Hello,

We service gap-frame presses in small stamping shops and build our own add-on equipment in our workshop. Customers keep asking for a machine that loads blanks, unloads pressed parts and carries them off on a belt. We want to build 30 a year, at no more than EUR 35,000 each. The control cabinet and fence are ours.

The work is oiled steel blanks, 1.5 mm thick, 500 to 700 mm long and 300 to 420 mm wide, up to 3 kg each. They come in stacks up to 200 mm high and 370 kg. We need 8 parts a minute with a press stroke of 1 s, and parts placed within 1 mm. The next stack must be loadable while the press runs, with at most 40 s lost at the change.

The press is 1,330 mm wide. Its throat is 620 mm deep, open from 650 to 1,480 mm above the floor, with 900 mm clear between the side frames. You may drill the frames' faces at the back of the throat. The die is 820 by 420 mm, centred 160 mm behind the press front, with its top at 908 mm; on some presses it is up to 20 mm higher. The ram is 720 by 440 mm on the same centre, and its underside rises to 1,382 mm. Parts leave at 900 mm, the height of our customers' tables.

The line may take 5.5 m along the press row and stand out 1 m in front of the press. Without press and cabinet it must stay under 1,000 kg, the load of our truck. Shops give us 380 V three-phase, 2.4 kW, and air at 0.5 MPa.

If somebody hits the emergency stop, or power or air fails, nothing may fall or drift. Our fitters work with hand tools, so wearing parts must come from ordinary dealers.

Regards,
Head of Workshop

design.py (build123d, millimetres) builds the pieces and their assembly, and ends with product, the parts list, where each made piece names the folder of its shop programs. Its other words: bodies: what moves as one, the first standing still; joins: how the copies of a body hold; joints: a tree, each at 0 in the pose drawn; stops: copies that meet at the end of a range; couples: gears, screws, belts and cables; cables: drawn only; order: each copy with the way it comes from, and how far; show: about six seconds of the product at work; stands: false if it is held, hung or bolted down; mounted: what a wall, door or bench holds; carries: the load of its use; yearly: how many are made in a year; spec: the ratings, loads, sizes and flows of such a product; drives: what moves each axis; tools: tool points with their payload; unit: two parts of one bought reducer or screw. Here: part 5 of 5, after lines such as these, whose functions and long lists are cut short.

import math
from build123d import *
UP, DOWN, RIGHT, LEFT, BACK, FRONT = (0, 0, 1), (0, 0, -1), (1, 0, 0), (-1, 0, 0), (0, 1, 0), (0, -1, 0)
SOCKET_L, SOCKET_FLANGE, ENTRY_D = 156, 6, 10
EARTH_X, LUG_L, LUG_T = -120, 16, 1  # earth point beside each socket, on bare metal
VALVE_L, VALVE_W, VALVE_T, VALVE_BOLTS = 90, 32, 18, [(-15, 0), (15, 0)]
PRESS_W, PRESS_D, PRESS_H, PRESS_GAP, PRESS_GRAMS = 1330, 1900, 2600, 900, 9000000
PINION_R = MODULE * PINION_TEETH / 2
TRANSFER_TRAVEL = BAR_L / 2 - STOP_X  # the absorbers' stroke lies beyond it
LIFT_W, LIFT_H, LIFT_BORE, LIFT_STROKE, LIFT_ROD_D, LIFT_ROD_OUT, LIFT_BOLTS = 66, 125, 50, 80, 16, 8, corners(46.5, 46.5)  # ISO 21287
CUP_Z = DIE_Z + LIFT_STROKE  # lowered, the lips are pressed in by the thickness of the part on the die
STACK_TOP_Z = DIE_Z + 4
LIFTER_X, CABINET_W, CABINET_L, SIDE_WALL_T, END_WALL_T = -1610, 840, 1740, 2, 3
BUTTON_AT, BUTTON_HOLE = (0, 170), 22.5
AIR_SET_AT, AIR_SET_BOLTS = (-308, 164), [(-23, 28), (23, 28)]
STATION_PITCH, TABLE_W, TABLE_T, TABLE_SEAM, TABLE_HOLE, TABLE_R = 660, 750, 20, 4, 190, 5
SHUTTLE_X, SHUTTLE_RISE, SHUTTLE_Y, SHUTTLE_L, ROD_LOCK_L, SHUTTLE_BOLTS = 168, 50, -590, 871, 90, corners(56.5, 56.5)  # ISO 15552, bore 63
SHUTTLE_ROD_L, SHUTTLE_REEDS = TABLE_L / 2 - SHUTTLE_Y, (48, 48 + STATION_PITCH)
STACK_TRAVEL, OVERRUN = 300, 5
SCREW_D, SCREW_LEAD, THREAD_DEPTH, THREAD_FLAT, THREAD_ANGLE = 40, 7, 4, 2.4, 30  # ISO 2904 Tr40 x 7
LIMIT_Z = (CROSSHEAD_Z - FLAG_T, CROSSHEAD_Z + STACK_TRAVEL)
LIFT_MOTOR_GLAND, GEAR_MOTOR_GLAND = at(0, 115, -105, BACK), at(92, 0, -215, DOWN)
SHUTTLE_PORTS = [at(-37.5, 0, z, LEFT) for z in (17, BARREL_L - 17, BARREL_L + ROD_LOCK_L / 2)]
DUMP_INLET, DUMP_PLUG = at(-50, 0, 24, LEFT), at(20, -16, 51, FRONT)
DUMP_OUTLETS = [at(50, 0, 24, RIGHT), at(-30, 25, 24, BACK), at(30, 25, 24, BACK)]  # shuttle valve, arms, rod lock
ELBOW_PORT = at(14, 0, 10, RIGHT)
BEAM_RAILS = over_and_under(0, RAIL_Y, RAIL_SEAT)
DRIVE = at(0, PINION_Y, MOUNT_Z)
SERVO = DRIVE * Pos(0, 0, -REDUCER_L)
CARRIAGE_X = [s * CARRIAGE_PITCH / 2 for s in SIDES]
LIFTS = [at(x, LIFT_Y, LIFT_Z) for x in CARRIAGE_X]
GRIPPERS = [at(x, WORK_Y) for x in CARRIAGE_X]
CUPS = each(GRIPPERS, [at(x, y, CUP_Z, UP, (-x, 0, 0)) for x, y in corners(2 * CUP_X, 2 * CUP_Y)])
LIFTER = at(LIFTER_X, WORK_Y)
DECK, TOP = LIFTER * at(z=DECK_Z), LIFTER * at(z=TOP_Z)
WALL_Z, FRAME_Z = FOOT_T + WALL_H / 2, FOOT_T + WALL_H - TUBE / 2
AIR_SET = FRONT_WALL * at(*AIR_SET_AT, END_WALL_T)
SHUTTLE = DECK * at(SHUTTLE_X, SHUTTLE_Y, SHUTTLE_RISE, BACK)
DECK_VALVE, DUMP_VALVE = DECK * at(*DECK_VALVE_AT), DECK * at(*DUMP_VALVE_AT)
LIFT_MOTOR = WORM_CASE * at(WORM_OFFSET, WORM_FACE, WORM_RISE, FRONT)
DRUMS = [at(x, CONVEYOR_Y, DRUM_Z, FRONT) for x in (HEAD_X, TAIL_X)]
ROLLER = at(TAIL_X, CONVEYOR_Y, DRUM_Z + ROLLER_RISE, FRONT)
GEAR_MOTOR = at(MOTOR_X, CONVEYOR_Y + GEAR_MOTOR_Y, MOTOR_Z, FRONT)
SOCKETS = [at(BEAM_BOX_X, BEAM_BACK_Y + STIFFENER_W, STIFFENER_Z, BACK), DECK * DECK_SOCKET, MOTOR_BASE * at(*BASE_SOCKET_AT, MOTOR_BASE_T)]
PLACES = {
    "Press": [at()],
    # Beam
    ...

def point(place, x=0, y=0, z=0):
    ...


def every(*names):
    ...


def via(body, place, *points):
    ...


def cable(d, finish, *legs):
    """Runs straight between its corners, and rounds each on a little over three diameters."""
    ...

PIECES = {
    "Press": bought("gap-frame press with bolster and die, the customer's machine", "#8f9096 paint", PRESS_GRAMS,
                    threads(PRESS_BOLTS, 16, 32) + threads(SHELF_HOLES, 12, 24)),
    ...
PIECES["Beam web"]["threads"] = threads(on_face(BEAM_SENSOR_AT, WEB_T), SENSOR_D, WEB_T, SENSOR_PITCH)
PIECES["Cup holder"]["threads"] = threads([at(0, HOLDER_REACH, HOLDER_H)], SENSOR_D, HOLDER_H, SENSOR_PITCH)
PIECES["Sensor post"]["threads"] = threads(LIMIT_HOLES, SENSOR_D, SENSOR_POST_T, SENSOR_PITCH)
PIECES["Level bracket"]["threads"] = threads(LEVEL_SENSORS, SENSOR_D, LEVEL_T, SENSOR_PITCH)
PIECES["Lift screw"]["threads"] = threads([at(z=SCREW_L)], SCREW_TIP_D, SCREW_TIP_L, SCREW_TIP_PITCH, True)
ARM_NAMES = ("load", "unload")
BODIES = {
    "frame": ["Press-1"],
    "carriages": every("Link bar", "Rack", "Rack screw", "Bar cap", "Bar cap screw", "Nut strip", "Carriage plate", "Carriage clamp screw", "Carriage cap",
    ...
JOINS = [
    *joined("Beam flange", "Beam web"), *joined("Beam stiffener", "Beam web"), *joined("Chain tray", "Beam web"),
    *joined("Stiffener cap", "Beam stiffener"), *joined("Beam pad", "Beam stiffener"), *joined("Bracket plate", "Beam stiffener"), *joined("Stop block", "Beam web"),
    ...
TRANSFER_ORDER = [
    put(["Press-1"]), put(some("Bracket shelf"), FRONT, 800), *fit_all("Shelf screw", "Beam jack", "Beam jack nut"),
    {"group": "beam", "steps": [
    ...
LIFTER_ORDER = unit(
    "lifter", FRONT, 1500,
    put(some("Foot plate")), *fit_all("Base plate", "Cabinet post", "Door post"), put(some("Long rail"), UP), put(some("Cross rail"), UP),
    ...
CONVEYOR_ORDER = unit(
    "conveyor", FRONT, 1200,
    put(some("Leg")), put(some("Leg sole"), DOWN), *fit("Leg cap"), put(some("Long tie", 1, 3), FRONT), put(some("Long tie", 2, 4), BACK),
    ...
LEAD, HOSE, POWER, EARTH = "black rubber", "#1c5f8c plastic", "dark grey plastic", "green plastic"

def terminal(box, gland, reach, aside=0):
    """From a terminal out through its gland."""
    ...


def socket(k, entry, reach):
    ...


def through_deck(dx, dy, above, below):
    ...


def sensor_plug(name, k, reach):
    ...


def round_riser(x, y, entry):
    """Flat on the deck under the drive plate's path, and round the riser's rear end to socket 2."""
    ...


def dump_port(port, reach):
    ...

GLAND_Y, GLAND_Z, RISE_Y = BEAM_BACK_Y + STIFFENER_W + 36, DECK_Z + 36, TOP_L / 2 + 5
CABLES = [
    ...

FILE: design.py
    cable(10, POWER, via("frame", LIFT_MOTOR * LIFT_MOTOR_GLAND, (0, 0, 0), (0, 0, 93), (-253, 0, 93)), through_deck(0, 8, 300, 550), round_riser(-190, 872, 2)),
    cable(8, LEAD, terminal(1, 0, 400), round_riser(-238, 886, 3)),
    *[cable(4, LEAD, terminal(1, 1, 110, 4.4 * k - 2.2), through_deck(5 * k - 8, -7 - 2 * k, GLAND_Z, z), via("frame", LIFTER, (-190, -100, z)), sensor_plug("Stack limit switch", k, 38))
      for k, z in enumerate((LIMIT_Z[0], 440))],
    cable(5, LEAD, terminal(1, 2, 110), through_deck(3, -10, GLAND_Z, WALL_Z + BUTTON_AT[1]), via("frame", PLACES["Stop button"][0], (0, 0, -140), (0, 0, -45))),
    cable(4, LEAD, terminal(1, 3, 135, 2.2), via("frame", DECK_VALVE, (34, 145, 9), (34, VALVE_W / 2 - 2, 9))),
    cable(4, LEAD, terminal(1, 3, 150, -2.2), via("frame", DUMP_VALVE * DUMP_PLUG, (0, 0, 80), (0, 0, 0))),
    *[cable(3, LEAD, terminal(1, 4, 105 + 8 * k, 2 - 4 * k), via("frame", DECK, (SHUTTLE_X - 46, -385 + 8 * k, 36), (SHUTTLE_X - 37, y, SHUTTLE_RISE)))
      for k, y in enumerate((SHUTTLE_Y + SHUTTLE_REEDS[0] + 12, SHUTTLE_Y + SHUTTLE_REEDS[1] - 12))],
    *[cable(4, LEAD, sensor_plug("Level sensor", k, 18)[::-1],
            via("frame", LIFTER, (439, 328 + 8 * k, STACK_TOP_Z)), via("frame", DECK, (439, 328 + 8 * k, 3), (439 - 6 * k, 430, 3), (378 - 6 * k, 520, 3), (378 - 6 * k, 780 + 20 * k, 18)),
            socket(1, k, 82 + 20 * k)) for k in range(2)],
    cable(8, HOSE, via("frame", AIR_SET, (0, 0, -14), (0, 0, -150)), through_deck(8, -1, WALL_Z + AIR_SET_AT[1], 560), dump_port(DUMP_INLET, 70)[::-1]),
    cable(8, HOSE, dump_port(DUMP_OUTLETS[0], 45), via("frame", DECK_VALVE, (55, 170, 24), (0, 70, 9), (0, VALVE_W / 2, 9))),
    cable(6, HOSE, dump_port(DUMP_OUTLETS[2], 45), via("frame", DECK, (122, -140, 24), (122, 120, 24), (60, 170, 24)), via("frame", SHUTTLE * SHUTTLE_PORTS[2], (0, 0, 70), (0, 0, 14))),
    cable(6, HOSE, via("frame", DECK_VALVE, (0, -8, VALVE_T), (0, -8, SHUTTLE_RISE)), via("frame", SHUTTLE * SHUTTLE_PORTS[0], (0, 0, 50), (0, 0, 14))),
    cable(6, HOSE, via("frame", DECK_VALVE, (0, 8, VALVE_T), (0, 8, 60), (96, 200, 60), (96, 612, 60), (50, 632, SHUTTLE_RISE)), via("frame", SHUTTLE * SHUTTLE_PORTS[1], (0, 0, 60), (0, 0, 14))),
    cable(8, POWER, via("frame", GEAR_MOTOR * GEAR_MOTOR_GLAND, (0, 0, 0), (0, 0, 180), (-227, 120, 180)), socket(2, 2, 60)),
    *[cable(3, EARTH, via("frame", place, (EARTH_X + LUG_L, 0, 3), (-SOCKET_L / 2, 0, 3))) for place in SOCKETS],
]

PICK_STACK = LIFTER_X - CARRIAGE_X[0]
DRUM_TURN = 360


def joint(name, kind, moves, place, axis, on="frame", **more):
    return {"name": name, "type": kind, "on": on, "moves": moves, "at": point(place), "axis": axis, **more}


product = {
    "name": "Two-arm press transfer manipulator with blank lifter and belt conveyor",
    "yearly": 30,
    "pieces": PIECES,
    "bodies": BODIES,
    "joins": JOINS,
    "joints": [
        joint("transfer", "slide", "carriages", BEAM_RAILS[0], RIGHT, range=[-TRANSFER_TRAVEL, TRANSFER_TRAVEL]),
        *[joint(f"{arm} lift", "slide", f"{arm} arm", lift, UP, "carriages", range=[-LIFT_STROKE, 0]) for arm, lift in zip(ARM_NAMES, LIFTS)],
        joint("pinion", "hinge", "pinion", DRIVE, UP),
        joint("servo rotor", "hinge", "servo rotor", SERVO, UP),
        joint("shuttle", "slide", "table", SHUTTLE, BACK, range=[0, STATION_PITCH]),
        joint("stack lift", "slide", "pusher", DECK, UP, range=[-OVERRUN, STACK_TRAVEL + OVERRUN]),
        joint("lift screw", "hinge", "lift screw", DECK, UP),
        joint("lift rotor", "hinge", "lift rotor", LIFT_MOTOR, BACK),
        joint("conveyor", "hinge", "head drum", DRUMS[0], BACK),
        joint("tail drum", "hinge", "tail drum", DRUMS[1], BACK),
        joint("motor sprocket", "hinge", "motor sprocket", GEAR_MOTOR, BACK),
        joint("idle roller", "hinge", "idle roller", ROLLER, BACK),
    ],
    "stops": [
        {"joint": "transfer", "at": TRANSFER_TRAVEL, "between": ["Bar cap-1", "Transfer buffer-1"]},
        {"joint": "transfer", "at": -TRANSFER_TRAVEL, "between": ["Bar cap-2", "Transfer buffer-2"]},
        *[{"joint": f"{arm} lift", "at": end, "between": [f"Lift piston-{k + 1}", f"Lift cylinder-{k + 1}"]} for k, arm in enumerate(ARM_NAMES) for end in (-LIFT_STROKE, 0)],
        *[{"joint": "shuttle", "at": end, "between": ["Shuttle rod-1", "Shuttle cylinder-1"]} for end in (0, STATION_PITCH)],
        {"joint": "stack lift", "at": -OVERRUN, "between": ["Pusher-1", "Pusher buffer-1"]},
        {"joint": "stack lift", "at": STACK_TRAVEL + OVERRUN, "between": ["Crosshead-1", "Guide block-1"]},
    ],
    "couples": [
        {"follows": "pinion", "drive": "transfer", "ratio": math.degrees(1 / PINION_R), "between": ["Pinion-1", "Rack-1"]},
        {"follows": "servo rotor", "drive": "pinion", "ratio": 10, "between": ["Reducer input-1", "Reducer output-1"], "unit": True},
        {"follows": "lift screw", "drive": "stack lift", "ratio": -360 / SCREW_LEAD, "between": ["Lift screw-1", "Lift nut-1"]},
        {"follows": "lift rotor", "drive": "lift screw", "ratio": 10, "between": ["Worm-1", "Worm wheel-1"], "unit": True},
        {"follows": "tail drum", "drive": "conveyor", "between": ["Drum tube-2", "Drum tube-1"], "belt": "Belt-1"},
        {"follows": "motor sprocket", "drive": "conveyor", "between": ["Sprocket-2", "Sprocket-1"], "belt": "Roller chain-1"},
    ],
    "drives": [
        # 4.8 N m x 10 x 0.9 on a pinion of radius 80
        {"joint": "transfer", "by": ["Servo case-1", "Servo rotor-1"], "rated": 540, "peak": 1600, "speed": 2000, "brake": True},
        # 0.5 MPa on the rod side of the pistons. An arm's brake is the check valve that shuts the air in under its piston.
        *[{"joint": f"{arm} lift", "by": [f"Lift cylinder-{k + 1}", f"Lift piston-{k + 1}"], "rated": 820, "peak": 820, "speed": 300, "brake": True} for k, arm in enumerate(ARM_NAMES)],
        {"joint": "shuttle", "by": ["Shuttle cylinder-1", "Shuttle rod-1"], "rated": 1400, "peak": 1400, "speed": 200, "brake": True},
        # 3.75 N m x 10 x 0.82 on a Tr40 x 7 screw of 33% efficiency
        {"joint": "stack lift", "by": ["Lift motor case-1", "Lift motor rotor-1"], "rated": 8000, "peak": 16000, "speed": 16, "brake": True},
        # 1.36 N m x 25 x 0.9
        {"joint": "conveyor", "by": ["Gear motor case-1", "Gear motor shaft-1"], "rated": 30, "peak": 60, "speed": 336, "brake": True},
    ],
    "tools": [{"on": f"Arm-{k + 1}", "at": point(gripper, z=CUP_Z), "payload_kg": 3} for k, gripper in enumerate(GRIPPERS)],
    "cables": CABLES,
    "order": TRANSFER_ORDER + LIFTER_ORDER + CONVEYOR_ORDER,
    "show": [
        {"move": {"shuttle": STATION_PITCH}, "seconds": 0.9},
        {"move": {"stack lift": 280}, "seconds": 0.5},
        {"move": {"transfer": PICK_STACK}, "seconds": 1},
        {"move": {"load lift": -LIFT_STROKE}, "seconds": 0.3},
        {"move": {"load lift": 0}, "seconds": 0.3},
        {"move": {"transfer": CARRIAGE_X[0]}, "seconds": 0.4},
        {"move": {"unload lift": -LIFT_STROKE}, "seconds": 0.3},
        {"move": {"unload lift": 0}, "seconds": 0.3},
        {"move": {"transfer": CARRIAGE_X[1], "conveyor": DRUM_TURN}, "seconds": 1.1},
        {"move": {"load lift": -LIFT_STROKE, "unload lift": -LIFT_STROKE}, "seconds": 0.3},
        {"move": {"load lift": 0, "unload lift": 0}, "seconds": 0.3},
        {"move": {"transfer": 0, "conveyor": 2 * DRUM_TURN}, "seconds": 1.1},
        {"move": {"stack lift": 0}, "seconds": 0.5},
        {"move": {"shuttle": 0}, "seconds": 0.9},
    ],
    "stands": False,
    "mounted": every("Press", "Foot plate", "Levelling foot"),  # press and lifter are anchored; the conveyor stands by its weight
    "carries": [{"on": ["Table plate-2"], "newtons": 3700}],  # a full stack
    # The press is the beam's stand, and its estimated mass is added.
    "spec": {"grams": 850000 + PRESS_GRAMS, "volts": 380, "watts": 2400,
             "flows": [{"of": "air", "bar": 0.6, "in": point(CUPS[0], z=8), "out": point(PLACES["Cup elbow"][0] * ELBOW_PORT, z=-2), "bore": 2}]},
}
